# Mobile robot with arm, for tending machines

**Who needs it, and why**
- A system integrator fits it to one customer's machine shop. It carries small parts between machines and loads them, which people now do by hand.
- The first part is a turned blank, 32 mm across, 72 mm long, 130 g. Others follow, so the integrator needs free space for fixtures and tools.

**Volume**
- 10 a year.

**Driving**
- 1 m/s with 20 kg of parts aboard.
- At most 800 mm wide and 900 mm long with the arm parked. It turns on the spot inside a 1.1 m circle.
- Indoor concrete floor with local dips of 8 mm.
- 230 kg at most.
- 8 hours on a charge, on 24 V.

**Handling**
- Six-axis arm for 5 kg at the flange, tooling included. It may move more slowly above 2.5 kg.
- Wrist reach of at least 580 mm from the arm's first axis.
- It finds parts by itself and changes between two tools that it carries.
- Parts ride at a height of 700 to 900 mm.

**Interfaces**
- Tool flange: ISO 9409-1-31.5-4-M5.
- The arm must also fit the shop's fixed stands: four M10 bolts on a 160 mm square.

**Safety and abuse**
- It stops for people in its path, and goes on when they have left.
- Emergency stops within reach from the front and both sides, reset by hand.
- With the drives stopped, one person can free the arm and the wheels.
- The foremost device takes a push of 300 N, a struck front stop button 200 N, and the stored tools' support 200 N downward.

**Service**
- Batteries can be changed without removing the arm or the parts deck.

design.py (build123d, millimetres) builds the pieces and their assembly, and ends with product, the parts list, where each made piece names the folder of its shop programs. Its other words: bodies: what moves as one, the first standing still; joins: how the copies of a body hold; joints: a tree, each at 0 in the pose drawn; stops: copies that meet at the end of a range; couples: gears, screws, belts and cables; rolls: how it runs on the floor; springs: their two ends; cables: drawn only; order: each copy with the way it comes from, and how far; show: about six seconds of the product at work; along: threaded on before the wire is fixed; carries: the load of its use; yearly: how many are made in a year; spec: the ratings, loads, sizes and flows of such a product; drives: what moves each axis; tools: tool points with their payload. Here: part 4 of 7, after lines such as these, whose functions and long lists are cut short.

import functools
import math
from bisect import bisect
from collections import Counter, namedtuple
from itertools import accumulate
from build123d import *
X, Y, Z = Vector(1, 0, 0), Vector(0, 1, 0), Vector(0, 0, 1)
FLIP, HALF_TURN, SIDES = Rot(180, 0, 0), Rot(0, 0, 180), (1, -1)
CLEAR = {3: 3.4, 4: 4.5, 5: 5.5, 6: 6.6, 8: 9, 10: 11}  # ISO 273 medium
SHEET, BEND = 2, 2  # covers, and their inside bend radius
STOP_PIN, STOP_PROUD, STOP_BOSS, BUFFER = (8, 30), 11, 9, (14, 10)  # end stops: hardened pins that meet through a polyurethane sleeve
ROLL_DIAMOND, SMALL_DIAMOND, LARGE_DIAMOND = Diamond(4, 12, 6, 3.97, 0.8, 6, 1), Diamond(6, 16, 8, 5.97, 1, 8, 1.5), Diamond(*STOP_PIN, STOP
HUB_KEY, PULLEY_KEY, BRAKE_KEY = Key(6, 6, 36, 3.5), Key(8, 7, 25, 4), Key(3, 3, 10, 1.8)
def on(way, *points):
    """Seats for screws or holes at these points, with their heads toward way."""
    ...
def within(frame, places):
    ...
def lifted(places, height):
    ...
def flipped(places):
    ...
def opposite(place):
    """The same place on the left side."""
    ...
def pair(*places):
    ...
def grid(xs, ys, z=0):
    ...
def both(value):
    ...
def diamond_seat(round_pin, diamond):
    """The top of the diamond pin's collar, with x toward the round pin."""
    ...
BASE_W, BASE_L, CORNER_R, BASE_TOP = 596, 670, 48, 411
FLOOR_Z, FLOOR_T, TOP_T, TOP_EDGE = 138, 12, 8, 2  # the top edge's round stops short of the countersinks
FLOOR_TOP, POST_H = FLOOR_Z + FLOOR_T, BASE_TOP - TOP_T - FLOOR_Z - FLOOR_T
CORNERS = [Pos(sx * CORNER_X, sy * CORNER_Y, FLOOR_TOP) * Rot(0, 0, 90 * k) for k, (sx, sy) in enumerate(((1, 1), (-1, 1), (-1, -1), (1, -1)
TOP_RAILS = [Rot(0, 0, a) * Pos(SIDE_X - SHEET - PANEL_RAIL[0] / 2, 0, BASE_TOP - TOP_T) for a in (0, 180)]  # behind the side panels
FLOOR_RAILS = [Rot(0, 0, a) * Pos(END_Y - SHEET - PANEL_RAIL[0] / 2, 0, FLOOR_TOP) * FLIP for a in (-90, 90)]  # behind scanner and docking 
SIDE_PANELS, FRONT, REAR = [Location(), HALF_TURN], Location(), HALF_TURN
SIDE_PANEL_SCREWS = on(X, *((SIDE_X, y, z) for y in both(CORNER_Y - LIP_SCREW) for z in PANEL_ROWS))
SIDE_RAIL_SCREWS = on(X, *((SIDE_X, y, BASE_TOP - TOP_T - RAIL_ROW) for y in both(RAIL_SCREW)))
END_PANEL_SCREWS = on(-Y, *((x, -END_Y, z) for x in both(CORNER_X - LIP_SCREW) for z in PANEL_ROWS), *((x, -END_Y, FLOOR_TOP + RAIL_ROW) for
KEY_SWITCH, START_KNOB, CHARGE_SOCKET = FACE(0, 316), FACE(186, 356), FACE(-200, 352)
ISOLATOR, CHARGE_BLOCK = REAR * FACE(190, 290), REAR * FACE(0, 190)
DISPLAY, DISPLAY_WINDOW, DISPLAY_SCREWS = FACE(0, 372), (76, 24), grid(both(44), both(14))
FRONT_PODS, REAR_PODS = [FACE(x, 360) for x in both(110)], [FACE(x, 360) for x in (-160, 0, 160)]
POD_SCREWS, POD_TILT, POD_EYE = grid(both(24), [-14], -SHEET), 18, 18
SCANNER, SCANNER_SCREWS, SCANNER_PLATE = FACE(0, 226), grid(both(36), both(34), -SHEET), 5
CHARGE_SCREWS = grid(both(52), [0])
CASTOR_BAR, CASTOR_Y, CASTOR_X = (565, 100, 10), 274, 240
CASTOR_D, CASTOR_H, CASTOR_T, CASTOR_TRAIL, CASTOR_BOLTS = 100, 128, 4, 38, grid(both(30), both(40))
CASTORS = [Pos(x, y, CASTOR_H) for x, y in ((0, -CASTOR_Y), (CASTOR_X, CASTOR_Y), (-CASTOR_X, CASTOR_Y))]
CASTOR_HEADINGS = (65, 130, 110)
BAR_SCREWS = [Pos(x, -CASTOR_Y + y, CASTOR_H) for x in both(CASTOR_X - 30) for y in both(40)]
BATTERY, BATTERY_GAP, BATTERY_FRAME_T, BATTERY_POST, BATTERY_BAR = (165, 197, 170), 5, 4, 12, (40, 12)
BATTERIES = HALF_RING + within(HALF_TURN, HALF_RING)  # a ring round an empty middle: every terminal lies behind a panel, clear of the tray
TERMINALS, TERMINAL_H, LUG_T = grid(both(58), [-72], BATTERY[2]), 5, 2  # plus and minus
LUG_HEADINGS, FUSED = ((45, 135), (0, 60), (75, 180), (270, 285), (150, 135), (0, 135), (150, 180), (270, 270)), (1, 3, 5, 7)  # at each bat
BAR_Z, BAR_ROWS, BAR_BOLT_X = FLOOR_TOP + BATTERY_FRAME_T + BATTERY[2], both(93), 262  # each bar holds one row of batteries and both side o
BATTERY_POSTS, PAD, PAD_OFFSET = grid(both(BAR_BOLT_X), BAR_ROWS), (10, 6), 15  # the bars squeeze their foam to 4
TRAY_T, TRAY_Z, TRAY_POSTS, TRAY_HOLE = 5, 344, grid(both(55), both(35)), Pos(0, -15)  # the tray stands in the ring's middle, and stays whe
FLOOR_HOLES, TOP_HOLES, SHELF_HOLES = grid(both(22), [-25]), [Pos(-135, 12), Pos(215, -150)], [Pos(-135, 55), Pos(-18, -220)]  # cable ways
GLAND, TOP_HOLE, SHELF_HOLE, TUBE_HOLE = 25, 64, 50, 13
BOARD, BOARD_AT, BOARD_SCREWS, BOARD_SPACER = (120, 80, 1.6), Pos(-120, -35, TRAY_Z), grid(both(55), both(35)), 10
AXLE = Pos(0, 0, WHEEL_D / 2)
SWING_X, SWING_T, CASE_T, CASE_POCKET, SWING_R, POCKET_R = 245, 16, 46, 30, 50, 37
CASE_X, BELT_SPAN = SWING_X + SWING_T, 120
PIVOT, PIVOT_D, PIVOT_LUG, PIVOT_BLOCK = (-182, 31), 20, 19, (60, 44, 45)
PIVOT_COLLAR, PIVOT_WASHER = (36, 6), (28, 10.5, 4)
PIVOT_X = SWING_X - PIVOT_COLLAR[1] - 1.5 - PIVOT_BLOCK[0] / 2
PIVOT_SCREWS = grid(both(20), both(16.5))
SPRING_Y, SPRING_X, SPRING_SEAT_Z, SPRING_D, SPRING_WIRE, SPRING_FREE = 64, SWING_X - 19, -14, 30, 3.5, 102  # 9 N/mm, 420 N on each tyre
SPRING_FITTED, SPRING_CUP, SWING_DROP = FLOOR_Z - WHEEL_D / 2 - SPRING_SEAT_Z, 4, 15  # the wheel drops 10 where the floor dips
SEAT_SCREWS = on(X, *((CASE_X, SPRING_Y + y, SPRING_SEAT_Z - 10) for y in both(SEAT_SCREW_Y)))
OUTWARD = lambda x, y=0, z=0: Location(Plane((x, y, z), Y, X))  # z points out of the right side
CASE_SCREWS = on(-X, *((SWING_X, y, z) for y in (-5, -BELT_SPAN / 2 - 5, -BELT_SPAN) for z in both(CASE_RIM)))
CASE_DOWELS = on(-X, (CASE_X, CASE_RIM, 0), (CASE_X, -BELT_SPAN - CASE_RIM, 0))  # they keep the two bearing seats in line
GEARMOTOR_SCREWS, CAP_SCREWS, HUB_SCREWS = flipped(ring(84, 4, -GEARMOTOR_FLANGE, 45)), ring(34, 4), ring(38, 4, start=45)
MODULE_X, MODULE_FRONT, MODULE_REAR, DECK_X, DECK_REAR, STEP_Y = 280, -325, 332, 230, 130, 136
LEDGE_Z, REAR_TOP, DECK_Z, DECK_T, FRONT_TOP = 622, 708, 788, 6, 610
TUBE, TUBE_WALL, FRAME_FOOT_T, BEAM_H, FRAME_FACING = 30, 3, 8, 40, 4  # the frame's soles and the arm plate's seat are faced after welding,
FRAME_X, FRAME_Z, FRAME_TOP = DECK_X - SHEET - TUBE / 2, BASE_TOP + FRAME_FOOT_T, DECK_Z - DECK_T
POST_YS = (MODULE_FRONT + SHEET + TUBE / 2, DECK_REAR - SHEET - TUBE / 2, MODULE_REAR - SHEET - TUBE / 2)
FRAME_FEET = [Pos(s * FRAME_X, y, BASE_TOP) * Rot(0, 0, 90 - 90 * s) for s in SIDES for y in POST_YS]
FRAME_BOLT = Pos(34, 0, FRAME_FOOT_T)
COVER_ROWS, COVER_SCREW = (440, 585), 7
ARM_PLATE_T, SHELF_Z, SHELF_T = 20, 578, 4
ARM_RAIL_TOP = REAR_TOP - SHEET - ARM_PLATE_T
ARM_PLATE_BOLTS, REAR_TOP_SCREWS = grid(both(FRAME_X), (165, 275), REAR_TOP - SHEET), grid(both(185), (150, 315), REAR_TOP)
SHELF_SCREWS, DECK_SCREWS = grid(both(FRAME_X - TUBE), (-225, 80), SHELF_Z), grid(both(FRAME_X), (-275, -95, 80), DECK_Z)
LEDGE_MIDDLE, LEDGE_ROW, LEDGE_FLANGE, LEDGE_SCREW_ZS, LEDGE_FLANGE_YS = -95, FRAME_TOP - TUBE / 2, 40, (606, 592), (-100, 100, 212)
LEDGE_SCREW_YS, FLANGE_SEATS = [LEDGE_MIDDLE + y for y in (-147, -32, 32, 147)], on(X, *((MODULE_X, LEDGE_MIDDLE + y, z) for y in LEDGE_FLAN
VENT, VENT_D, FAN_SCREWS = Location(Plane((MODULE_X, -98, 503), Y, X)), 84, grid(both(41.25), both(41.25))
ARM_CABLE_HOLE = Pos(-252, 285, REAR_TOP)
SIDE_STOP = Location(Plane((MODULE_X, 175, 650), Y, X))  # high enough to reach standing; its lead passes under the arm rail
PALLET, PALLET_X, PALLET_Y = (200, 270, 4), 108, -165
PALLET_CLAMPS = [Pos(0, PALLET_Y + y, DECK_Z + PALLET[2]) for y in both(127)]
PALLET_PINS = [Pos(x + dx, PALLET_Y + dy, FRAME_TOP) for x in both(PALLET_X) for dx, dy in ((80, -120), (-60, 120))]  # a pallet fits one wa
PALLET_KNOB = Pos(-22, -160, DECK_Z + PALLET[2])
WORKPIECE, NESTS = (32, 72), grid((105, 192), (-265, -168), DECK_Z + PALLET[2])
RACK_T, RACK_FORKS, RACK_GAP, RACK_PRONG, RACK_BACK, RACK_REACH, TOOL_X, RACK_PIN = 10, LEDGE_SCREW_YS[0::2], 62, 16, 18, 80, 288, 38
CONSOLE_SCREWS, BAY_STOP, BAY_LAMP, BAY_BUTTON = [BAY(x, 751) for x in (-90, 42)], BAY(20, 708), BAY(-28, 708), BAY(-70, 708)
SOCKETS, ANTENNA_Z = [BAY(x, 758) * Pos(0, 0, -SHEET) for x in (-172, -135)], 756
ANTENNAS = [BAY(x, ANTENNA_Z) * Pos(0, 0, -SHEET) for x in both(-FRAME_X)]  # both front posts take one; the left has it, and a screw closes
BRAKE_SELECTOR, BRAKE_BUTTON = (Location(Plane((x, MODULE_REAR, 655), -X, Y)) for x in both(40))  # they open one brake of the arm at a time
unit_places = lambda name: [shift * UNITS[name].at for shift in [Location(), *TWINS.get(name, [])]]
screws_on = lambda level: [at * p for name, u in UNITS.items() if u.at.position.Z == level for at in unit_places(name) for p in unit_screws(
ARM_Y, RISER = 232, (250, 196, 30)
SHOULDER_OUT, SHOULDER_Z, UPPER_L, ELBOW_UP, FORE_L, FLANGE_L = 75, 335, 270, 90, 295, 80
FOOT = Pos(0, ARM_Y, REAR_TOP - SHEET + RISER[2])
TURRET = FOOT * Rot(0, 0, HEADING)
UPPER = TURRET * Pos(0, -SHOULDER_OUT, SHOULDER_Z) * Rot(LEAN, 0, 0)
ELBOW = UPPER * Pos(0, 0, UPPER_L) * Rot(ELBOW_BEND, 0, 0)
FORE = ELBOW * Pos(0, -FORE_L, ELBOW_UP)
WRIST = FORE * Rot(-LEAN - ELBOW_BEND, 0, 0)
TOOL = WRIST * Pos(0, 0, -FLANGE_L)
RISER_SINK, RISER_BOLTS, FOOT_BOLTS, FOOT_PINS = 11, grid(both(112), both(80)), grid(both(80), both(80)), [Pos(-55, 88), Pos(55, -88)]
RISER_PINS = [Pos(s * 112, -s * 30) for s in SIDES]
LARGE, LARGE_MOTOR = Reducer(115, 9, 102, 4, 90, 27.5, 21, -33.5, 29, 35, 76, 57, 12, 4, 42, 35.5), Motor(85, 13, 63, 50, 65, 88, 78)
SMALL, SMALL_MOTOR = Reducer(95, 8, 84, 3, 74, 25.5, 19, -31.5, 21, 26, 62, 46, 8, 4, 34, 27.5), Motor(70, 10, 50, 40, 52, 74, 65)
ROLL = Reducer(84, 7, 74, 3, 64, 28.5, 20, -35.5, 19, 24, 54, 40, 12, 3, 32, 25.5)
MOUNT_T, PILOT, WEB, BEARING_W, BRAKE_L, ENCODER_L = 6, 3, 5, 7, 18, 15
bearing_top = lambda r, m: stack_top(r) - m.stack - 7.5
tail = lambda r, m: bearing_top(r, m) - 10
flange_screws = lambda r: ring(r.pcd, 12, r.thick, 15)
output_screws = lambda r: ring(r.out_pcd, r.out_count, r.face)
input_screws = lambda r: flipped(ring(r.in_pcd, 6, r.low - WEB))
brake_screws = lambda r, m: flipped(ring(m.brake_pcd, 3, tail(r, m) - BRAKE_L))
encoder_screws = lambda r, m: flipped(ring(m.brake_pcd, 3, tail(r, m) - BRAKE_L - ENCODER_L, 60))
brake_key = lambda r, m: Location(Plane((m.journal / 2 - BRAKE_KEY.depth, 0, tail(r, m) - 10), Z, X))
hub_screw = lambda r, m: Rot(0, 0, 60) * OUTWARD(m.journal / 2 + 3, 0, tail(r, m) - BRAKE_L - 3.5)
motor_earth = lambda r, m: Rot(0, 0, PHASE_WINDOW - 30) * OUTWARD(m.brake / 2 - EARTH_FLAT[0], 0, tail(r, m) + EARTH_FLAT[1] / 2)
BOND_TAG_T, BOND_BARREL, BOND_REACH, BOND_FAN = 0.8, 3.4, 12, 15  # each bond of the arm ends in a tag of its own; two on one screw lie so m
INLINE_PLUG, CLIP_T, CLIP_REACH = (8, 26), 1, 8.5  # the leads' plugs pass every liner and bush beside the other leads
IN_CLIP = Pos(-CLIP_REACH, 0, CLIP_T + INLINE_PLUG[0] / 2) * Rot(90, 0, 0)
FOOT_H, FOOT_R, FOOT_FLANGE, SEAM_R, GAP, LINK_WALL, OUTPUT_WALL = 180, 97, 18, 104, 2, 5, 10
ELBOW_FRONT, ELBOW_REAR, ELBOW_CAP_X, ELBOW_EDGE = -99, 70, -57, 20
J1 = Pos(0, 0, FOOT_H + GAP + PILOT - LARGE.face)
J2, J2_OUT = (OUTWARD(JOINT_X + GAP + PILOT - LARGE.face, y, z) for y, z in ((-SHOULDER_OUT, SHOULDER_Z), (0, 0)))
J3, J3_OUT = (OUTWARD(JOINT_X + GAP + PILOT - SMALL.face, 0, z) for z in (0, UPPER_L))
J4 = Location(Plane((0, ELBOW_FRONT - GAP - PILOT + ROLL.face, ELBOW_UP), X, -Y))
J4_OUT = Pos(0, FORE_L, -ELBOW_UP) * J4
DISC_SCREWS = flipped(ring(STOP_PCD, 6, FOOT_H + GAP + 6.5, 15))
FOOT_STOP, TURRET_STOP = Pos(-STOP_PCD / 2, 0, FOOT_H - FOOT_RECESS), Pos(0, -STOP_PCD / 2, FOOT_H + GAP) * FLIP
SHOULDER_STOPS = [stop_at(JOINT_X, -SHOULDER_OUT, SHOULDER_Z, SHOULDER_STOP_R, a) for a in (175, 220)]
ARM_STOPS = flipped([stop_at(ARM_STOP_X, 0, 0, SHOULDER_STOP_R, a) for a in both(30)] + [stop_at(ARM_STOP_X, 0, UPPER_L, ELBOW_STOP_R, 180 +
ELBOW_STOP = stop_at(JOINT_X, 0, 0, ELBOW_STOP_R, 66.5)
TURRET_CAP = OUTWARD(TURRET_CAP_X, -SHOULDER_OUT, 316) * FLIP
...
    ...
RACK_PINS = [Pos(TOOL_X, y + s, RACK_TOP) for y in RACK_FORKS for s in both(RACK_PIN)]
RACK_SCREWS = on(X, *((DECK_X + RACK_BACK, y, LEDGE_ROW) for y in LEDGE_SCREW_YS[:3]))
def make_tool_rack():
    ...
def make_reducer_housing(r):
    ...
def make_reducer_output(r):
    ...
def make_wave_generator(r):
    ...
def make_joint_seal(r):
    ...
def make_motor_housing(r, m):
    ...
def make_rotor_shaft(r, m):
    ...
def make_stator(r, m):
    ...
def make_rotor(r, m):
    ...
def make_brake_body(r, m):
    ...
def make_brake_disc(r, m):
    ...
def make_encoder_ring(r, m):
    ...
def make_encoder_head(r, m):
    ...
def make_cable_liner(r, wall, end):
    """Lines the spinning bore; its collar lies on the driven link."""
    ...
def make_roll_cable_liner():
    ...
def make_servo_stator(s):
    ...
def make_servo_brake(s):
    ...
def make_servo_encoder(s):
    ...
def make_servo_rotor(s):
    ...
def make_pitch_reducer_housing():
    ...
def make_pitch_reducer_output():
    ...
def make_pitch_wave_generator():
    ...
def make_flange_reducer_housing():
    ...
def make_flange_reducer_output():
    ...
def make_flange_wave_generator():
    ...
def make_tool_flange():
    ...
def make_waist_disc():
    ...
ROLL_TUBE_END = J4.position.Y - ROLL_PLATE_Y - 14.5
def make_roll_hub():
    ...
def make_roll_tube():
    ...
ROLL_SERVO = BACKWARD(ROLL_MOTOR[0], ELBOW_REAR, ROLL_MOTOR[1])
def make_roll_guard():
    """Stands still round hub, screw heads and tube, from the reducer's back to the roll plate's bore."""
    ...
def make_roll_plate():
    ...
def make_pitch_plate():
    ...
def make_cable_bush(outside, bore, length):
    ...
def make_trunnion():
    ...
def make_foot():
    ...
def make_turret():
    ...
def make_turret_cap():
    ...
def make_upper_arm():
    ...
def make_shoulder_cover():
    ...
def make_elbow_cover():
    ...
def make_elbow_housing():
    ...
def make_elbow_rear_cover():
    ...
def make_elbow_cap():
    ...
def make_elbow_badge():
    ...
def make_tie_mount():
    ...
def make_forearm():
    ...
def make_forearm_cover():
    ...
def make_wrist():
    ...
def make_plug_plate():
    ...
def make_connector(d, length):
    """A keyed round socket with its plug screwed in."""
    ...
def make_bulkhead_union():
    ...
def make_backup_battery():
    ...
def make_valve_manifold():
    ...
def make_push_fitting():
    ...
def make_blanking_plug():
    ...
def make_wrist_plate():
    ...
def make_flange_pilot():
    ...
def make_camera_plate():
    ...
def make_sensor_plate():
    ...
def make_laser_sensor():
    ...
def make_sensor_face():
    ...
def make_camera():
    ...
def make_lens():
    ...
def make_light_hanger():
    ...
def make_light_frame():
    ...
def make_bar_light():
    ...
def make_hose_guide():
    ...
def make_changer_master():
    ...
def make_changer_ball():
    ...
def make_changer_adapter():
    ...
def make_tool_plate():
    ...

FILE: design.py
def make_vacuum_block():
    top, low = -TOOL_PLATE_T, -TOOL_PLATE_T - VACUUM_BLOCK_H
    with BuildPart() as holder:
        block(-11, 11, 2 - RACK_GAP / 2, 17, low, top, 4)  # it hangs between the rack's prongs
        drill(lifted(TOOL_SCREWS, top), 4, 11)
        drill([SUCTION * Pos(0, 0, low) * FLIP], 10, 13)
        drill([SUCTION * Pos(0, 0, low) * FLIP], 3.5, 23)
        drill([VACUUM_PORT], 5, 7)
        drill([VACUUM_PORT], 2, 11)
    return holder.part


def make_suction_stem():
    with BuildPart() as stem:  # the cup's bellows take up the height
        revolve(profile((1.5, 10), (5, 10), (5, 0), (8, 0), (8, -6), (6.5, -6), (6.5, -48), (8, -48), (8, -56), (5, -56), (5, -82), (3, -82), (3, -89), (1.5, -89)), Axis.Z)
    return stem.part


def make_suction_cup():
    with BuildPart() as cup:
        revolve(profile((2.8, -82), (7, -82), (7, -88), (8.5, -91), (6, -94), (8.5, -99), (7.5, -99), (4.5, -94), (6.5, -91), (2.8, -89.5)), Axis.Z)
    return cup.part


def make_gripper_body():
    low = -TOOL_PLATE_T - GRIPPER_H
    with BuildPart() as gripper:
        block(-11, 11, -21, 21, low, -TOOL_PLATE_T, 5)
        drill(lifted(TOOL_SCREWS, -TOOL_PLATE_T), 4, 11)
        for s in SIDES:  # T-slots of the jaws
            ends = s * (JAW_Y - 3 - JAW_STROKE), s * (JAW_Y + 3 + JAW_STROKE)
            block(-4.05, 4.05, *ends, low, low + 8.05, mode=Mode.SUBTRACT)
            block(-7.05, 7.05, *ends, low + 3.95, low + 8.05, mode=Mode.SUBTRACT)
    return gripper.part


def make_gripper_jaw():
    with BuildPart() as jaw:
        block(-4, 4, -3, 3, -17, 8)
        block(-7, 7, -3, 3, 4, 8)
        drill(lifted(FINGER_SCREWS, -4), 3, 6)
    return jaw.part


def make_finger():
    with BuildPart() as finger:  # cranked, so that the pair opens to 40 and closes to 20; its tip leads in
        with BuildSketch(Plane.YZ) as side:
            Polygon((3, -0.8), (3, -20), (6, -23), (6, -43), (8, -48), (10, -48), (10, -21), (7, -18), (7, -0.8), align=None)
            fillet([side.vertices().sort_by_distance((*corner, 0))[0] for corner in ((6, -23), (7, -18))], 3.5)
        extrude(amount=6, both=True)
        drill(FINGER_SCREWS, CLEAR[3], 4)
    return finger.part


# Where the copies stand

DRIVES, HUBS = {"right": AXLE, "left": AXLE * Rot(0, 180, 0)}, pair(AXLE * OUTWARD(0))
GEARMOTORS, PULLEY_Z = pair(AXLE * OUTWARD(SWING_X, -BELT_SPAN)), CASE_X + 0.7
WHEEL_BEARINGS = [hub * Pos(0, 0, z) for hub in HUBS for z in (SHAFT_START, CASE_X + CASE_POCKET)]
PIVOTS, PIVOT_BLOCKS = pair(AXLE * OUTWARD(0, *PIVOT)), pair(AXLE * Pos(PIVOT_X, *PIVOT))
SPRINGS = pair(AXLE * Pos(SPRING_X, SPRING_Y, SPRING_SEAT_Z))
FORKS = [castor * Rot(0, 0, a) for castor, a in zip(CASTORS, CASTOR_HEADINGS)]
CASTOR_WHEELS = [fork * CASTOR_AXLE * Rot(90, 0, 0) for fork in FORKS]
CASTOR_NUTS = [castor * bolt * Pos(0, 0, -CASTOR_T) for castor in CASTORS for bolt in CASTOR_BOLTS]
PODS = [*FRONT_PODS, *within(REAR, REAR_PODS)]
SIDE_STOPS = pair(SIDE_STOP)
PANEL_DEVICES = [*SIDE_STOPS, KEY_SWITCH, START_KNOB, CHARGE_SOCKET, BAY_STOP, BAY_LAMP, BAY_BUTTON, BRAKE_SELECTOR, BRAKE_BUTTON]
LEDGES = [Pos(0, LEDGE_MIDDLE) * turn for turn in (Location(), HALF_TURN)]
Cartridge = namedtuple("Cartridge", "size copy r m at output")
CARTRIDGES = {"waist": Cartridge("Large", 1, LARGE, LARGE_MOTOR, FOOT * J1, TURRET * J1), "shoulder": Cartridge("Large", 2, LARGE, LARGE_MOTOR, TURRET * J2, UPPER * J2_OUT),
              "elbow": Cartridge("Small", 1, SMALL, SMALL_MOTOR, ELBOW * J3, UPPER * J3_OUT)}
LARGE_AT, SMALL_AT, ROLL_AT = [FOOT * J1, TURRET * J2], ELBOW * J3, ELBOW * J4
LARGE_OUT, SMALL_OUT, ROLL_OUT = [TURRET * J1, UPPER * J2_OUT], UPPER * J3_OUT, FORE * J4_OUT
SERVOS, FLANGE_SERVO = [ELBOW * ROLL_SERVO, FORE * PITCH_SERVO], WRIST * J6_SERVO
ROLL_BEARING, PITCH_BEARING, LINER_BEARING_AT = ELBOW * BACKWARD(0, ROLL_PLATE_Y - BEARING_W, ELBOW_UP), FORE * OUTWARD(-WRIST_X), ROLL_AT * Pos(0, 0, ROLL_TUBE_END)
STOPS = {"Foot": [FOOT * FOOT_STOP], "Waist disc": [TURRET * TURRET_STOP], "Turret": within(TURRET, SHOULDER_STOPS), "Upper arm": within(UPPER, ARM_STOPS), "Elbow housing": [ELBOW * ELBOW_STOP]}
STOP_SEATS, BUFFERED = [seat for seats in STOPS.values() for seat in seats], (1, 5, 6, 9)
LUGS = [battery * terminal * Pos(0, 0, TERMINAL_H) * Rot(0, 0, a) for battery, headings in zip(BATTERIES, LUG_HEADINGS) for terminal, a in zip(TERMINALS, headings)]
STRING_FUSES = [LUGS[2 * k - 2] for k in FUSED]
PULLEYS_AT = {"Wheel pulley": lifted(HUBS, PULLEY_Z), "Gearmotor pulley": lifted(GEARMOTORS, PULLEY_Z - SWING_X), "Roll pulley": [ROLL_BEARING * Pos(0, 0, BEARING_W + 0.4)],
              "Roll motor pulley": [SERVOS[0] * Pos(0, 0, ROLL_PLATE_T + 0.4)], "Pitch pulley": lifted([FORE * J5, SERVOS[1]], 5.4)}
FORE_COVERS, TOOLS, PLUGS = [FORE, FORE * Rot(0, 180, 0)], [ARM_TOOL, RACK_TOOL], FOOT * PLUG_FACE
STEM = ARM_TOOL * SUCTION * Pos(0, 0, -TOOL_PLATE_T - VACUUM_BLOCK_H)
FITTINGS, SPARE_PORTS = [*within(FORE * MANIFOLD, MANIFOLD_PORTS), ARM_TOOL * VACUUM_PORT], (4, 6)
EARTHS = {"top": TOP_EARTH, "shelf": SHELF_EARTH}
BONDS = {"foot": PLUGS * PLUG_EARTH, "turret": TURRET * TURRET_EARTH, "upper arm": UPPER * UPPER_EARTH, "elbow housing": ELBOW * ELBOW_EARTH, "forearm": FORE * FORE_EARTH}
BOND_TAGS = {link: [stud] if link == "forearm" else [stud * Pos(0, 0, k * BOND_TAG_T) * Rot(0, 0, a) for k, a in enumerate(both(BOND_FAN))] for link, stud in BONDS.items()}
ALL_BOND_TAGS = [tag for tags in BOND_TAGS.values() for tag in tags]
MOTOR_EARTHS = [c.at * motor_earth(c.r, c.m) for c in CARTRIDGES.values()]
CLIPPED = {"waist": (2,), "shoulder": (2,), "elbow": (2, 0)}  # the encoder screws that also hold a plug's clip; the elbow's second is the roll motor's
CLIPS = [c.at * encoder_screws(c.r, c.m)[k] for joint, c in CARTRIDGES.items() for k in CLIPPED[joint]] + within(FORE, FORE_CLIPS)
IN_CLIPS = ["Motor plug-1", "Motor plug-2", "Motor plug-3", "Motor plug-4", "Motor plug-5", "Encoder plug-1", "Motor plug-6", "Encoder plug-2"]
plug_places = lambda name: [clip * IN_CLIP for clip, plug in zip(CLIPS, IN_CLIPS) if plug.startswith(name)]
COVER_SCREWS = [s for y in (MODULE_FRONT, MODULE_REAR) for x in both(COVER_SCREW) for s in pair(*cover_screws(y, FRAME_X + x))]
LEDGE_SCREWS, FLANGE_ROW = pair(*on(X, *((DECK_X, y, LEDGE_ROW) for y in LEDGE_SCREW_YS))), pair(*FLANGE_SEATS)
RIVET_NUTS_AT = {4: lifted(COVER_SCREWS + CONSOLE_SCREWS, -SHEET), 5: lifted(DECK_SCREWS, -DECK_T) + lifted(SHELF_SCREWS, -SHELF_T) + lifted(LEDGE_SCREWS, -SHEET), 6: SOCKETS + ANTENNAS}
liner_end = lambda r, m: tail(r, m) - BRAKE_L - ENCODER_L - 2
main_bearing = lambda r, m: Pos(0, 0, bearing_top(r, m) - BEARING_W)


def belt_at(name, k, other):
    """In the middle of that pulley's teeth, with x toward the other pulley."""
    at, p = Plane(PULLEYS_AT[name][k]), PULLEYS[name]
    return Location(Plane(at.origin, other.position - at.origin, at.z_dir).offset(p.hub_l + PULLEY_FLANGE + p.face / 2))


def set_screw(name, k, length, flat=0.0):
    return PULLEYS_AT[name][k] * OUTWARD(PULLEYS[name].bore / 2 - flat + length, 0, PULLEYS[name].hub_l / 2)


def cap(d, length, seats):
    return f"ISO4762 M{d}x{length}", seats


def button(d, length, seats):
    return f"ISO7380 M{d}x{length}", seats


def sunk(d, length, seats):
    return f"ISO10642 M{d}x{length}", seats


def grub(d, length, seats):
    return f"ISO4026 M{d}x{length}", seats


FASTENINGS = {  # what the screws hold: their size and their seats. Those of drives, castors, arm and tooling go in with medium thread locker
    "castors": sunk(8, 35, lifted(CASTOR_NUTS, FLOOR_TOP - CASTOR_H + CASTOR_T)),
    "castor bars": cap(8, 20, flipped(BAR_SCREWS)),
    "pivot blocks": cap(6, 55, flipped([Pos(x, PIVOT[0], FLOOR_Z - PIVOT_BLOCK[2]) * s for x in both(PIVOT_X) for s in PIVOT_SCREWS])),
    "spring guides": cap(8, 120, flipped(lifted(SPRINGS, -22 - SWING_DROP))),
    "battery posts": sunk(6, 30, flipped(lifted(BATTERY_POSTS + TRAY_POSTS, FLOOR_Z))),
    "terminals": button(6, 10, lifted(LUGS, LUG_T)),
    "connector and fuses": cap(4, 10, screws_on(FLOOR_TOP)),
    "battery bars": sunk(6, 30, lifted(BATTERY_POSTS, BAR_Z + BATTERY_BAR[1])),
    "tray": cap(6, 16, lifted(TRAY_POSTS, TRAY_Z)),
    "tray units": cap(4, 6, screws_on(TRAY_Z)),
    "board": cap(3, 16, within(BOARD_AT, lifted(BOARD_SCREWS, BOARD_SPACER + BOARD[2]))),
    "posts below": sunk(6, 25, flipped(level_with(FLOOR_Z, FLOOR_PORTS))),
    "posts above": sunk(6, 25, level_with(BASE_TOP, TOP_PORTS[:8])),
    "top rails": sunk(6, 25, level_with(BASE_TOP, TOP_PORTS[8:])),
    "panels": button(5, 10, [p * s for p in SIDE_PANELS for s in SIDE_PANEL_SCREWS] + [p * s for p in (FRONT, REAR) for s in END_PANEL_SCREWS]),
    **{f"side rail {k}": button(5, 10, within(panel, SIDE_RAIL_SCREWS)) for k, panel in enumerate(SIDE_PANELS, 1)},
    "front pods": ("TAPPING 3.5x13", flipped([pod * s for pod in PODS[:2] for s in POD_SCREWS])),
    "rear pods": ("TAPPING 3.5x13", flipped([pod * s for pod in PODS[2:] for s in POD_SCREWS])),
    "display": button(3, 8, within(DISPLAY, DISPLAY_SCREWS)),
    "scanner": cap(5, 16, flipped(within(SCANNER, SCANNER_SCREWS))),
    "charge contacts": cap(5, 12, flipped(within(CHARGE_BLOCK, lifted(CHARGE_SCREWS, -SHEET)))),
    "floor units": button(5, 10, screws_on(BASE_TOP)),
    "frame": cap(8, 16, [foot * FRAME_BOLT for foot in FRAME_FEET]),
    "shelf": button(5, 16, SHELF_SCREWS),
    **{f"{what} earth": cap(4, 5, lifted([place], 1)) for what, place in EARTHS.items()},
    **{f"{link} earth": cap(4, 4 + len(tags), lifted([BONDS[link]], len(tags) * BOND_TAG_T)) for link, tags in BOND_TAGS.items()},
    "shelf units": cap(4, 6, screws_on(SHELF_Z)),
    "arm plate": sunk(8, 35, ARM_PLATE_BOLTS),
    "rear top": button(4, 10, REAR_TOP_SCREWS),
    "riser": cap(10, 35, within(FOOT, lifted(RISER_BOLTS, -RISER_SINK))),
    "ledge covers": button(5, 12, LEDGE_SCREWS[len(RACK_SCREWS):]),
    "rack": cap(5, 30, RACK_SCREWS),
    "right fan": button(4, 10, within(VENT, FAN_SCREWS)),
    "left fan": button(4, 10, within(opposite(VENT), FAN_SCREWS)),
    "covers": button(4, 12, COVER_SCREWS),
    "cover flanges": button(3, 6, FLANGE_ROW),
    "console": button(4, 12, CONSOLE_SCREWS),
    "spare antenna seat": button(6, 10, ANTENNAS[1:]),
    "deck": sunk(5, 16, DECK_SCREWS),
    "pallets": button(5, 12, lifted(PALLET_CLAMPS, 3)),
    "foot": cap(10, 40, within(FOOT, lifted(FOOT_BOLTS, FOOT_FLANGE))),
    "plug plate": button(4, 10, within(PLUGS, PLUG_SCREWS)),
    "backup battery": cap(3, 6, within(PLUGS, BACKUP_SCREWS)),
    "turret cap": cap(3, 10, within(TURRET * TURRET_CAP, TURRET_CAP_SCREWS)),
    "turret": cap(6, 16, within(TURRET, DISC_SCREWS)),
    "upper arm covers": cap(3, 12, [UPPER * s for lid in LIDS for s in lid_screws(lid)]),
    "upper arm plugs": cap(6, 10, within(UPPER, lifted(UPPER_PLUGS, -1))),
    "elbow cap": cap(3, 12, within(ELBOW, ELBOW_CAP_SCREWS)),
    "tie mount": button(4, 10, lifted([ELBOW * TIE_MOUNT * TIE_SCREW], 2)),
    "roll flange": cap(3, 16, within(ROLL_AT, flange_screws(ROLL))),
    "roll input": cap(3, 10, within(ROLL_AT, input_screws(ROLL))),
    "roll tube": cap(3, 12, within(ROLL_AT, ROLL_TUBE_SCREWS)),
    "roll output": cap(3, 12, within(ROLL_OUT, lifted(output_screws(ROLL), 8))),
    "roll plate": cap(4, 16, within(ELBOW, ROLL_PLATE_SCREWS)),
    "roll servo": cap(3, 16, within(SERVOS[0], lifted(SERVO_SCREWS, ROLL_PLATE_T))),
    "roll pulley": grub(3, 5, [set_screw("Roll pulley", 0, 5)]),
    "roll motor pulley": grub(3, 5, [set_screw("Roll motor pulley", 0, 5, SHAFT_FLAT)]),

    "elbow rear cover": cap(3, 12, within(ELBOW, ELBOW_COVER_SCREWS)),
    "pitch flange": cap(3, 12, within(FORE * J5, J5_SCREWS)),
    "pitch output": cap(3, 8, within(WRIST * J5, J5_OUT_SCREWS)),
    "trunnion": cap(3, 10, within(FORE * TRUNNION, TRUNNION_SCREWS)),
    "pitch stop": cap(6, 16, [FORE * PITCH_STOP]),
    "pitch servo": cap(3, 10, within(SERVOS[1], lifted(SERVO_SCREWS, 3))),
    "pitch plate": cap(3, 8, within(SERVOS[1], PITCH_PLATE_SCREWS)),
    "pitch pulley": grub(3, 5, [set_screw("Pitch pulley", 0, 5, SHAFT_FLAT)]),
    "pitch motor pulley": grub(3, 5, [set_screw("Pitch pulley", 1, 5, SHAFT_FLAT)]),
    "forearm clips": cap(3, 6, within(FORE, lifted(FORE_CLIPS, CLIP_T))),
    "forearm covers": cap(3, 16, [cover * s for cover in FORE_COVERS for s in FORE_COVER_SCREWS]),
    "manifold": cap(3, 12, within(FORE * MANIFOLD, MANIFOLD_SCREWS)),
    "flange servo": cap(3, 10, within(WRIST, lifted(J6_MOTOR_SCREWS, J6_MOTOR_Z))),
    "flange input": grub(3, 8, [WRIST * J6_SET_SCREW]),
    "flange reducer": cap(3, 16, within(WRIST, J6_SCREWS)),
    "tool flange": cap(4, 10, within(TOOL, FLANGE_SCREWS)),
    "changer": cap(5, 25, flipped(within(TOOL, lifted(FLANGE_THREADS, -WRIST_PLATE_T - 12)))),
    "brackets": cap(3, 10, within(TOOL, CAMERA_PLATE_SCREWS + FRONT_PLATE_SCREWS)),
    "camera": cap(3, 8, within(TOOL, CAMERA_SCREWS)),
    "laser sensor": cap(3, 8, within(TOOL * LASER_AT, LASER_SCREWS)),
    "hanger": cap(3, 12, within(TOOL * HANGER, HANGER_SCREWS)),
    "light frame": sunk(3, 10, within(TOOL, LIGHT_FRAME_SCREWS)),
    "lights": cap(3, 10, [TOOL * light * s for light in LIGHTS for s in LIGHT_SCREWS]),
    "hose guide": cap(3, 6, within(TOOL * GUIDE, GUIDE_SCREWS)),
    "vacuum block": sunk(4, 16, within(ARM_TOOL, TOOL_SCREWS)),
    "vacuum adapter": cap(4, 16, within(ARM_TOOL, ADAPTER_SCREWS)),
    "gripper": sunk(4, 16, within(RACK_TOOL, TOOL_SCREWS)),
    "gripper adapter": cap(4, 16, within(RACK_TOOL, ADAPTER_SCREWS)),
    "rear finger": cap(3, 8, within(JAWS[0], FINGER_SCREWS)),
    "front finger": cap(3, 8, within(JAWS[1], FINGER_SCREWS))}
for k, (side, drive) in enumerate(DRIVES.items()):
    FASTENINGS |= {
        f"{side} gearmotor": button(5, 20, within(GEARMOTORS[k], GEARMOTOR_SCREWS)),
        f"{side} belt case": cap(5, 25, within(drive, CASE_SCREWS)),
        f"{side} spring seat": cap(5, 25, [pair(AXLE * s)[k] for s in SEAT_SCREWS]),
        f"{side} pulley cap": button(4, 10, within(GEARMOTORS[k], lifted(CAP_SCREWS, SWING_T + CASE_T + 3))),
        f"{side} pivot pin": cap(10, 20, [PIVOTS[k] * Pos(0, 0, CASE_X + PIVOT_WASHER[2])]),
        f"{side} pivot": cap(10, 20, [PIVOTS[k] * Pos(0, 0, PIVOT_END - PIVOT_WASHER[2]) * FLIP]),
        f"{side} wheel pulley": grub(4, 6, [set_screw("Wheel pulley", k, 6)]),
        f"{side} gearmotor pulley": grub(4, 6, [set_screw("Gearmotor pulley", k, 6)]),
        f"{side} hub cap": sunk(5, 16, within(HUBS[k], lifted(HUB_SCREWS, SHAFT_END + 5))),
        f"{side} shaft end": sunk(6, 16, [HUBS[k] * Pos(0, 0, SHAFT_END + 5)])}
for joint, c in CARTRIDGES.items():
    FASTENINGS |= {
        f"{joint} flange": cap(c.r.screw, 25, within(c.at, flange_screws(c.r))),
        f"{joint} input": cap(3, 10, within(c.at, input_screws(c.r))),
        f"{joint} output": cap(c.r.out_screw, 16, within(c.output, lifted(output_screws(c.r), OUTPUT_WALL))),
        f"{joint} brake": cap(3, 25, within(c.at, brake_screws(c.r, c.m))),
        f"{joint} brake hub": grub(3, 3, [c.at * hub_screw(c.r, c.m)]),
        f"{joint} motor earth": cap(3, 5, lifted([c.at * motor_earth(c.r, c.m)], 1)),
        f"{joint} encoder": cap(3, 20, [c.at * seat * Pos(0, 0, CLIP_T * (k in CLIPPED[joint])) for k, seat in enumerate(encoder_screws(c.r, c.m))])}


def screws(size):
    return [seat * make_screw(size) for kind, seats in FASTENINGS.values() if kind == size for seat in seats]


def at(places, piece):
    return [place * piece for place in places]


if __name__ == "__main__":
    assembly = Compound(children=[
        Pos(0, 0, FLOOR_Z) * make_floor_plate(),  # Floor plate-1
        Pos(0, 0, BASE_TOP - TOP_T) * make_top_plate(),  # Top plate-1
        *at(CORNERS, make_corner_post()),  # Corner post
        *at(TOP_RAILS + FLOOR_RAILS, make_panel_rail()),  # Panel rail
        *at(SIDE_PANELS, make_side_panel()),  # Side panel
        FRONT * make_front_panel(),  # Front panel-1
        REAR * make_rear_panel(),  # Rear panel-1
        *at(PODS, make_sonar_pod()),  # Sonar pod
        *at([pod * POD_FACE for pod in PODS], make_transducer()),  # Sonar transducer
        SCANNER * make_scanner_plate(),  # Scanner plate-1
        SCANNER * Pos(0, 0, SCANNER_PLATE) * make_scanner(),  # Laser scanner-1
        DISPLAY * make_display(),  # Display-1
        *at(SIDE_STOPS, make_side_stop()),  # Side stop button
        KEY_SWITCH * make_key_switch(),  # Key switch-1
        START_KNOB * make_knob(),  # Start knob-1
        CHARGE_SOCKET * make_charge_socket(),  # Charge socket-1
        ISOLATOR * make_isolator(),  # Isolator-1
        ISOLATOR * make_isolator_body(),  # Isolator body-1
        *at(PANEL_DEVICES, make_contact_block()),  # Contact block
        CHARGE_BLOCK * make_charge_contacts(),  # Charge contacts-1
        *at([end * Pos(0, -CASTOR_Y, CASTOR_H) for end in (FRONT, REAR)], make_castor_bar()),  # Castor bar
        *at(CASTORS, make_castor_plate()),  # Castor plate
        *at(FORKS, make_castor_fork()),  # Castor fork
        *at(CASTOR_WHEELS, make_castor_wheel()),  # Castor wheel
        Pos(0, 0, FLOOR_TOP) * make_battery_frame(),  # Battery frame-1
        *at(BATTERIES, make_battery()),  # Battery
        *at([lug for lug in LUGS if lug not in STRING_FUSES], make_battery_lug()),  # Battery lug
        *at(STRING_FUSES, make_string_fuse()),  # String fuse
        *at(lifted(BATTERY_POSTS, FLOOR_TOP + BATTERY_FRAME_T), make_battery_post()),  # Battery post
        *at(grid([0], BAR_ROWS, BAR_Z), make_battery_bar()),  # Battery bar
        *at(grid([0], [y + side for y in BAR_ROWS for side in both(PAD_OFFSET)], BAR_Z), make_battery_pad()),  # Battery pad
        *at(lifted(TRAY_POSTS, FLOOR_TOP), make_tray_post()),  # Tray post
        Pos(0, 0, TRAY_Z) * make_electronics_tray(),  # Electronics tray-1
        TRAY_HOLE * Pos(0, 0, TRAY_Z) * make_grommet(TOP_HOLE, TRAY_T),  # Tray grommet-1
        *at(within(BOARD_AT, BOARD_SCREWS), make_ring(6, 3.2, BOARD_SPACER)),  # Board spacer
        BOARD_AT * Pos(0, 0, BOARD_SPACER) * make_relay_board(),  # Relay board-1
        *at(unit_places("Computer"), make_unit("Computer")),  # Computer
        *at(unit_places("Wheel amplifier"), make_unit("Wheel amplifier")),  # Wheel amplifier
        *at(unit_places("Safety relay"), make_unit("Safety relay")),  # Safety relay
        *at(unit_places("Scanner relay"), make_unit("Scanner relay")),  # Scanner relay
        *at(unit_places("Drive contactor"), make_unit("Drive contactor")),  # Drive contactor
        *at(unit_places("Main fuse"), make_unit("Main fuse")),  # Main fuse
        *at(unit_places("Charge relay"), make_unit("Charge relay")),  # Charge relay
        *at(unit_places("Fuse block"), make_unit("Fuse block")),  # Fuse block
        *at(unit_places("DC converter"), make_unit("DC converter")),  # DC converter
        *at(unit_places("Battery connector"), make_unit("Battery connector")),  # Battery connector
        *at(unit_places("Compressor relay"), make_unit("Compressor relay")),  # Compressor relay
        *at(unit_places("Inverter"), make_unit("Inverter")),  # Inverter
        *at(unit_places("Air tank"), make_unit("Air tank")),  # Air tank
        *at(unit_places("Compressor"), make_unit("Compressor")),  # Compressor
        *at(unit_places("Arm amplifier"), make_unit("Arm amplifier")),  # Arm amplifier
        *at(unit_places("Arm controller"), make_unit("Arm controller")),  # Arm controller
        *at(unit_places("Arm power unit"), make_unit("Arm power unit")),  # Arm power unit
        *at(unit_places("Terminal row"), make_unit("Terminal row")),  # Terminal row
        *at(unit_places("Regulator"), make_unit("Regulator")),  # Regulator
        *at(unit_places("Valve block"), make_unit("Valve block")),  # Valve block
        AXLE * make_right_swing_plate(),  # Right swing plate-1
        AXLE * make_left_swing_plate(),  # Left swing plate-1
        *at(DRIVES.values(), make_belt_case()),  # Belt case
        *at(lifted(GEARMOTORS, SWING_T + CASE_T), make_pulley_cap()),  # Pulley cap
        *at(GEARMOTORS, make_gearmotor_case()),  # Gearmotor
        *at(GEARMOTORS, make_gearmotor_shaft()),  # Gearmotor shaft
        *at(WHEEL_BEARINGS, make_outer_ring(20, 42, 12)),  # Wheel bearing outer ring
        *at(WHEEL_BEARINGS, make_inner_ring(20, 42, 12)),  # Wheel bearing inner ring
        *at(HUBS, make_wheel_shaft()),  # Wheel shaft
        *at([hub * KEYS[HUB_KEY] for hub in HUBS], make_key(HUB_KEY)),  # Key
        *at([hub * KEYS[PULLEY_KEY] for hub in HUBS], make_key(PULLEY_KEY)),  # Pulley key
        *at(PULLEYS_AT["Wheel pulley"], make_pulley(PULLEYS["Wheel pulley"])),  # Wheel pulley
        *at(PULLEYS_AT["Gearmotor pulley"], make_pulley(PULLEYS["Gearmotor pulley"])),  # Gearmotor pulley
        *at([belt_at("Wheel pulley", k, other) for k, other in enumerate(PULLEYS_AT["Gearmotor pulley"])], make_belt(WHEEL_BELT)),  # Wheel belt
        *at(HUBS, make_wheel_hub()),  # Wheel hub
        *at(lifted(HUBS, SHAFT_END), make_hub_cap()),  # Hub cap
        *at(HUBS, make_tyre()),  # Tyre
        *at(PIVOT_BLOCKS, make_pivot_block()),  # Pivot block
        *at([pivot * Pos(0, 0, PIVOT_X) * turn * Pos(0, 0, PIVOT_BLOCK[0] / 2) for pivot in PIVOTS for turn in (Location(), FLIP)], make_pivot_bush()),  # Pivot bush
        *at(PIVOTS, make_pivot_pin()),  # Pivot pin
        *at(lifted(PIVOTS, PIVOT_END - PIVOT_WASHER[2]) + lifted(PIVOTS, CASE_X), make_ring(*PIVOT_WASHER)),  # Pivot washer
        *at(pair(AXLE * Pos(0, SPRING_Y, SPRING_SEAT_Z)), make_spring_seat()),  # Spring seat
        *at(SPRINGS, make_spring()),  # Wheel spring
        *at(lifted(SPRINGS, -22 - SWING_DROP), make_ring(24, 8.4, 2)),  # Rebound washer
        *at(flipped(lifted(SPRINGS, SPRING_FITTED) + CASTOR_NUTS), make_nut()),  # Nut M8
        *at(FRAME_FEET, make_frame_foot()),  # Frame foot
        *at(grid(both(FRAME_X), POST_YS[:1], FRAME_Z), make_front_post()),  # Front post
        *at(grid(both(FRAME_X), POST_YS[1:2], FRAME_Z), make_middle_post()),  # Middle post
        *at([p * HALF_TURN for p in grid(both(FRAME_X), POST_YS[2:], FRAME_Z)], make_rear_post()),  # Rear post
        *at([rail_at("Deck rail", x, FRAME_TOP) for x in both(FRAME_X)], make_deck_rail()),  # Deck rail
        *at([rail_at("Arm rail", x, ARM_RAIL_TOP) for x in both(FRAME_X)], make_arm_rail()),  # Arm rail
        *at([rail_at("Shelf rail", x, SHELF_Z - SHELF_T) for x in both(FRAME_X - TUBE)], make_shelf_rail()),  # Shelf rail
        beam_at(POST_YS[0], BEAM_H) * make_front_beam(),  # Front beam-1
        beam_at(POST_YS[1], TUBE) * make_middle_beam(),  # Middle beam-1
        *at(RIVET_NUTS_AT[4], make_rivet_nut(4)),  # Rivet nut M4
        *at(RIVET_NUTS_AT[5], make_rivet_nut(5)),  # Rivet nut M5
        *at(RIVET_NUTS_AT[6], make_rivet_nut(6)),  # Rivet nut M6
        *at(EARTHS.values(), make_earth_tag()),  # Earth tag
        *at(ALL_BOND_TAGS, make_bond_tag()),  # Bond tag
        *at(MOTOR_EARTHS, make_motor_earth_tag()),  # Motor earth tag
        *at(CLIPS, make_plug_clip()),  # Plug clip
        *at(plug_places("Motor"), make_inline_plug()),  # Motor plug
        *at(plug_places("Encoder"), make_inline_plug()),  # Encoder plug
        make_shelf(),  # Shelf-1
        make_arm_plate(),  # Arm plate-1
        make_rear_top(),  # Rear top-1
        ARM_CABLE_HOLE * make_grommet(38, SHEET),  # Grommet-1
        *at(lifted(FLOOR_HOLES, FLOOR_TOP), make_gland()),  # Cable gland
        *at(lifted(TOP_HOLES, BASE_TOP), make_grommet(TOP_HOLE, TOP_T)),  # Top grommet
        *at(lifted(SHELF_HOLES, SHELF_Z), make_grommet(SHELF_HOLE, SHELF_T)),  # Shelf grommet
        *at(lifted([*SOCKETS, ANTENNAS[0] * Pos(0, -TUBE)], TUBE_WALL - TUBE), make_grommet(TUBE_HOLE, TUBE_WALL, lip=1)),  # Tube grommet
        FOOT * RISER_PINS[0] * Pos(0, 0, STOP_PROUD - STOP_PIN[1] - RISER[2]) * make_dowel(*STOP_PIN),  # Riser pin-1
        FOOT * diamond_seat(*RISER_PINS) * Pos(0, 0, -RISER[2]) * make_diamond_pin(LARGE_DIAMOND),  # Diamond pin 8x30-1
        FOOT * make_riser(),  # Riser-1
        *at(LEDGES, make_ledge_cover()),  # Ledge cover
        *at(flipped(lifted(FLANGE_ROW, -2 * SHEET)), make_clinch_nut()),  # Clinch nut
        make_right_side_cover(),  # Right side cover-1
        make_left_side_cover(),  # Left side cover-1
        *at(pair(VENT), make_fan()),  # Fan
        *at(pair(VENT), make_fan_guard()),  # Fan guard
        make_front_cover(),  # Front cover-1
        make_rear_cover(),  # Rear cover-1
        BRAKE_SELECTOR * make_knob(),  # Brake selector-1
        BRAKE_BUTTON * make_reset_button(),  # Brake release button-1
        make_console(),  # Console-1
        BAY_STOP * make_stop_collar(),  # Stop collar-1
        BAY_STOP * make_stop_mushroom(),  # Stop mushroom-1
        BAY_LAMP * make_lamp(),  # Power lamp-1
        BAY_BUTTON * make_reset_button(),  # Reset button-1
        *at(SOCKETS, make_service_socket()),  # Service socket
        ANTENNAS[0] * make_antenna(),  # Antenna-1
        make_deck(),  # Deck-1
        *at(PALLET_PINS, make_dowel(6, 10)),  # Dowel 6x10
        make_parts_pallet(),  # Parts pallet-1
        make_plain_pallet(),  # Plain pallet-1
        *at(PALLET_CLAMPS, make_pallet_clamp()),  # Pallet clamp
        PALLET_KNOB * make_thumb_screw(),  # Thumb screw-1
        *at(lifted(NESTS, -PALLET[2]), make_dowel(10, 30)),  # Peg
        *at(NESTS, make_workpiece()),  # Workpiece
        make_tool_rack(),  # Tool rack-1
        *at(lifted(RACK_PINS, -RACK_T) + [FOOT * FOOT_PINS[0] * Pos(0, 0, -8)] + [drive * CASE_DOWELS[0] * Pos(0, 0, -9) for drive in DRIVES.values()], make_dowel(6, 16)),  # Dowel 6x16
        *at([FOOT * diamond_seat(*FOOT_PINS)] + [drive * diamond_seat(*CASE_DOWELS) for drive in DRIVES.values()], make_diamond_pin(SMALL_DIAMOND)),  # Diamond pin 6x16
        FOOT * make_foot(),  # Foot-1
        PLUGS * make_plug_plate(),  # Plug plate-1
        PLUGS * POWER_PLUG * make_connector(POWER_PLUG_D, 46),  # Motor connector-1
        PLUGS * POWER_PLUG * Pos(0, 0, -PLUG_T - 4) * make_ring(POWER_PLUG_D + 6, POWER_PLUG_D, 4),  # Motor connector nut-1
        PLUGS * SIGNAL_PLUG * make_connector(16, 36),  # Signal connector-1
        PLUGS * SIGNAL_PLUG * Pos(0, 0, -PLUG_T - 4) * make_ring(21, 16, 4),  # Signal connector nut-1
        PLUGS * AIR_INLET * make_bulkhead_union(),  # Bulkhead union-1
        PLUGS * AIR_INLET * Pos(0, 0, -PLUG_T - 4) * make_nut(12, 14, 4),  # Bulkhead nut-1
        PLUGS * make_backup_battery(),  # Backup battery-1
        *at(FITTINGS, make_push_fitting()),  # Push-in fitting
        *at([FITTINGS[k - 1] for k in SPARE_PORTS], make_blanking_plug()),  # Blanking plug
        *at(LARGE_AT, make_reducer_housing(LARGE)),  # Large reducer housing
        *at(LARGE_OUT, make_reducer_output(LARGE)),  # Large reducer output
        *at(LARGE_AT, make_wave_generator(LARGE)),  # Large wave generator

        *at(LARGE_AT, make_joint_seal(LARGE)),  # Large seal
        *at(LARGE_OUT, make_cable_liner(LARGE, OUTPUT_WALL, liner_end(LARGE, LARGE_MOTOR))),  # Large cable liner
        *at(LARGE_AT, make_motor_housing(LARGE, LARGE_MOTOR)),  # Large motor housing
        *at(LARGE_AT, make_rotor_shaft(LARGE, LARGE_MOTOR)),  # Large rotor shaft
        *at(LARGE_AT, make_stator(LARGE, LARGE_MOTOR)),  # Large stator
        *at(LARGE_AT, make_rotor(LARGE, LARGE_MOTOR)),  # Large rotor
        *at(LARGE_AT, make_brake_body(LARGE, LARGE_MOTOR)),  # Large brake
        *at(LARGE_AT, make_brake_disc(LARGE, LARGE_MOTOR)),  # Large brake disc
        *at(LARGE_AT, make_encoder_ring(LARGE, LARGE_MOTOR)),  # Large encoder ring
        *at(LARGE_AT, make_encoder_head(LARGE, LARGE_MOTOR)),  # Large encoder head
        *at([p * main_bearing(LARGE, LARGE_MOTOR) for p in LARGE_AT], make_outer_ring(LARGE_MOTOR.journal, LARGE_MOTOR.bearing, BEARING_W)),  # Large rotor bearing outer ring
        *at([p * main_bearing(LARGE, LARGE_MOTOR) for p in LARGE_AT], make_inner_ring(LARGE_MOTOR.journal, LARGE_MOTOR.bearing, BEARING_W)),  # Large rotor bearing inner ring
        SMALL_AT * make_reducer_housing(SMALL),  # Small reducer housing-1
        SMALL_OUT * make_reducer_output(SMALL),  # Small reducer output-1
        SMALL_AT * make_wave_generator(SMALL),  # Small wave generator-1
        SMALL_AT * make_joint_seal(SMALL),  # Small seal-1
        SMALL_OUT * make_cable_liner(SMALL, OUTPUT_WALL, liner_end(SMALL, SMALL_MOTOR)),  # Small cable liner-1
        SMALL_AT * make_motor_housing(SMALL, SMALL_MOTOR),  # Small motor housing-1
        SMALL_AT * make_rotor_shaft(SMALL, SMALL_MOTOR),  # Small rotor shaft-1
        SMALL_AT * make_stator(SMALL, SMALL_MOTOR),  # Small stator-1
        SMALL_AT * make_rotor(SMALL, SMALL_MOTOR),  # Small rotor-1
        SMALL_AT * make_brake_body(SMALL, SMALL_MOTOR),  # Small brake-1
        SMALL_AT * make_brake_disc(SMALL, SMALL_MOTOR),  # Small brake disc-1
        SMALL_AT * make_encoder_ring(SMALL, SMALL_MOTOR),  # Small encoder ring-1
        SMALL_AT * make_encoder_head(SMALL, SMALL_MOTOR),  # Small encoder head-1
        SMALL_AT * main_bearing(SMALL, SMALL_MOTOR) * make_outer_ring(SMALL_MOTOR.journal, SMALL_MOTOR.bearing, BEARING_W),  # Small rotor bearing outer ring-1
        SMALL_AT * main_bearing(SMALL, SMALL_MOTOR) * make_inner_ring(SMALL_MOTOR.journal, SMALL_MOTOR.bearing, BEARING_W),  # Small rotor bearing inner ring-1
        *at([c.at * brake_key(c.r, c.m) for c in CARTRIDGES.values()], make_key(BRAKE_KEY)),  # Brake key
        *at(lifted(STOP_SEATS, STOP_PROUD - STOP_PIN[1]), make_dowel(*STOP_PIN)),  # Stop pin
        *at([STOP_SEATS[k - 1] for k in BUFFERED], make_ring(BUFFER[0], STOP_PIN[0] - 0.2, BUFFER[1])),  # Stop buffer
        TURRET * make_waist_disc(),  # Waist disc-1
        TURRET * make_turret(),  # Turret-1
        TURRET * TURRET_CAP * make_turret_cap(),  # Turret cap-1
        TURRET * TURRET_PLUG * make_elbow_badge(),  # Turret badge-1
        UPPER * make_upper_arm(),  # Upper arm-1
        UPPER * make_shoulder_cover(),  # Shoulder cover-1
        UPPER * make_elbow_cover(),  # Elbow cover-1
        ELBOW * make_elbow_housing(),  # Elbow housing-1
        ELBOW * OUTWARD(ELBOW_CAP_X) * FLIP * make_elbow_cap(),  # Elbow cap-1
        ELBOW * ELBOW_PLUG * make_elbow_badge(),  # Elbow badge-1
        ELBOW * TIE_MOUNT * make_tie_mount(),  # Tie mount-1
        ELBOW * make_elbow_rear_cover(),  # Elbow rear cover-1
        ROLL_AT * make_reducer_housing(ROLL),  # Roll reducer housing-1
        ROLL_OUT * make_reducer_output(ROLL),  # Roll reducer output-1
        ROLL_AT * make_wave_generator(ROLL),  # Roll wave generator-1
        ROLL_AT * make_joint_seal(ROLL),  # Roll seal-1
        ROLL_OUT * make_roll_cable_liner(),  # Roll cable liner-1
        LINER_BEARING_AT * make_outer_ring(*LINER_BEARING),  # Liner bearing outer ring-1
        LINER_BEARING_AT * make_inner_ring(*LINER_BEARING),  # Liner bearing inner ring-1
        ROLL_AT * make_roll_hub(),  # Roll hub-1
        ROLL_AT * make_roll_tube(),  # Roll tube-1
        ROLL_AT * make_roll_guard(),  # Roll guard-1
        ELBOW * make_roll_plate(),  # Roll plate-1
        ELBOW * ROLL_CABLE_HOLE[0] * FLIP * make_cable_bush(*ROLL_BUSH),  # Roll cable bush-1
        ELBOW * ROLL_DOWELS[0] * Pos(0, 0, -6) * make_dowel(4, 12),  # Dowel 4x12-1
        ELBOW * diamond_seat(*ROLL_DOWELS) * make_diamond_pin(ROLL_DIAMOND),  # Diamond pin 4x12-1
        ROLL_BEARING * make_outer_ring(25, 37, BEARING_W),  # Roll bearing outer ring-1
        ROLL_BEARING * make_inner_ring(25, 37, BEARING_W),  # Roll bearing inner ring-1
        *at(PULLEYS_AT["Roll pulley"], make_pulley(PULLEYS["Roll pulley"])),  # Roll pulley
        *at(PULLEYS_AT["Roll motor pulley"], make_pulley(PULLEYS["Roll motor pulley"])),  # Roll motor pulley
        belt_at("Roll pulley", 0, *PULLEYS_AT["Roll motor pulley"]) * make_belt(ROLL_BELT),  # Roll belt-1
        *at(SERVOS, make_servo_stator(SERVO)),  # Servo stator
        *at(SERVOS, make_servo_rotor(SERVO)),  # Servo rotor
        *at(SERVOS, make_servo_brake(SERVO)),  # Servo brake
        *at(SERVOS, make_servo_encoder(SERVO)),  # Servo encoder
        FORE * make_forearm(),  # Forearm-1
        *at(FORE_COVERS, make_forearm_cover()),  # Forearm cover
        FORE * MANIFOLD * make_valve_manifold(),  # Valve manifold-1
        SERVOS[1] * make_pitch_plate(),  # Pitch plate-1
        FORE * J5 * make_pitch_reducer_housing(),  # Pitch reducer housing-1
        WRIST * J5 * make_pitch_reducer_output(),  # Pitch reducer output-1
        FORE * J5 * make_pitch_wave_generator(),  # Pitch wave generator-1
        *at(PULLEYS_AT["Pitch pulley"], make_pulley(PULLEYS["Pitch pulley"])),  # Pitch pulley
        belt_at("Pitch pulley", 0, PULLEYS_AT["Pitch pulley"][1]) * make_belt(PITCH_BELT),  # Pitch belt-1
        PITCH_BEARING * make_outer_ring(TRUNNION_D, 42, BEARING_W),  # Pitch bearing outer ring-1
        PITCH_BEARING * make_inner_ring(TRUNNION_D, 42, BEARING_W),  # Pitch bearing inner ring-1
        WRIST * make_wrist(),  # Wrist-1
        FORE * TRUNNION * make_trunnion(),  # Trunnion-1
        FORE * TRUNNION * Pos(0, 0, 1) * FLIP * make_cable_bush(*PITCH_BUSH),  # Pitch cable bush-1
        FLANGE_SERVO * make_servo_stator(WRIST_SERVO),  # Flange servo stator-1
        FLANGE_SERVO * make_servo_rotor(WRIST_SERVO),  # Flange servo rotor-1
        FLANGE_SERVO * make_servo_brake(WRIST_SERVO),  # Flange servo brake-1
        FLANGE_SERVO * make_servo_encoder(WRIST_SERVO),  # Flange servo encoder-1
        WRIST * make_flange_reducer_housing(),  # Flange reducer housing-1
        WRIST * make_flange_reducer_output(),  # Flange reducer output-1
        WRIST * make_flange_wave_generator(),  # Flange wave generator-1
        TOOL * make_tool_flange(),  # Tool flange-1
        TOOL * FLANGE_PIN * Pos(0, 0, -11) * make_dowel(5, 16),  # Dowel 5x16-1
        TOOL * make_flange_pilot(),  # Flange pilot-1
        TOOL * make_wrist_plate(),  # Wrist plate-1
        TOOL * make_camera_plate(),  # Camera plate-1
        TOOL * CAMERA_AT * make_camera(),  # Camera-1
        TOOL * CAMERA_AT * make_lens(),  # Lens-1
        TOOL * make_sensor_plate(),  # Sensor plate-1
        TOOL * LASER_AT * make_laser_sensor(),  # Distance sensor-1
        TOOL * LASER_AT * make_sensor_face(),  # Distance sensor face-1
        TOOL * HANGER * make_light_hanger(),  # Light hanger-1
        TOOL * make_light_frame(),  # Light frame-1
        *at(within(TOOL, LIGHTS), make_bar_light()),  # Bar light
        TOOL * GUIDE * make_hose_guide(),  # Hose guide-1
        TOOL * make_changer_master(),  # Changer master-1
        TOOL * LOCK * Pos(0, 0, -3) * make_dowel(LOCK_PISTON - 0.04, 10),  # Changer piston-1
        *at(within(TOOL, LOCK_BALLS), make_changer_ball()),  # Changer ball
        *at(TOOLS, make_changer_adapter()),  # Changer adapter
        *at(TOOLS, make_tool_plate()),  # Tool plate
        ARM_TOOL * make_vacuum_block(),  # Vacuum block-1
        STEM * make_suction_stem(),  # Suction stem-1
        STEM * make_suction_cup(),  # Suction cup-1
        RACK_TOOL * make_gripper_body(),  # Gripper-1
        *at(JAWS, make_gripper_jaw()),  # Gripper jaw
        *at(JAWS, make_finger()),  # Finger
        *screws("ISO4762 M3x5"),  # Cap screw M3x5
        *screws("ISO4762 M3x6"),  # Cap screw M3x6
        *screws("ISO4762 M3x8"),  # Cap screw M3x8
        *screws("ISO4762 M3x10"),  # Cap screw M3x10
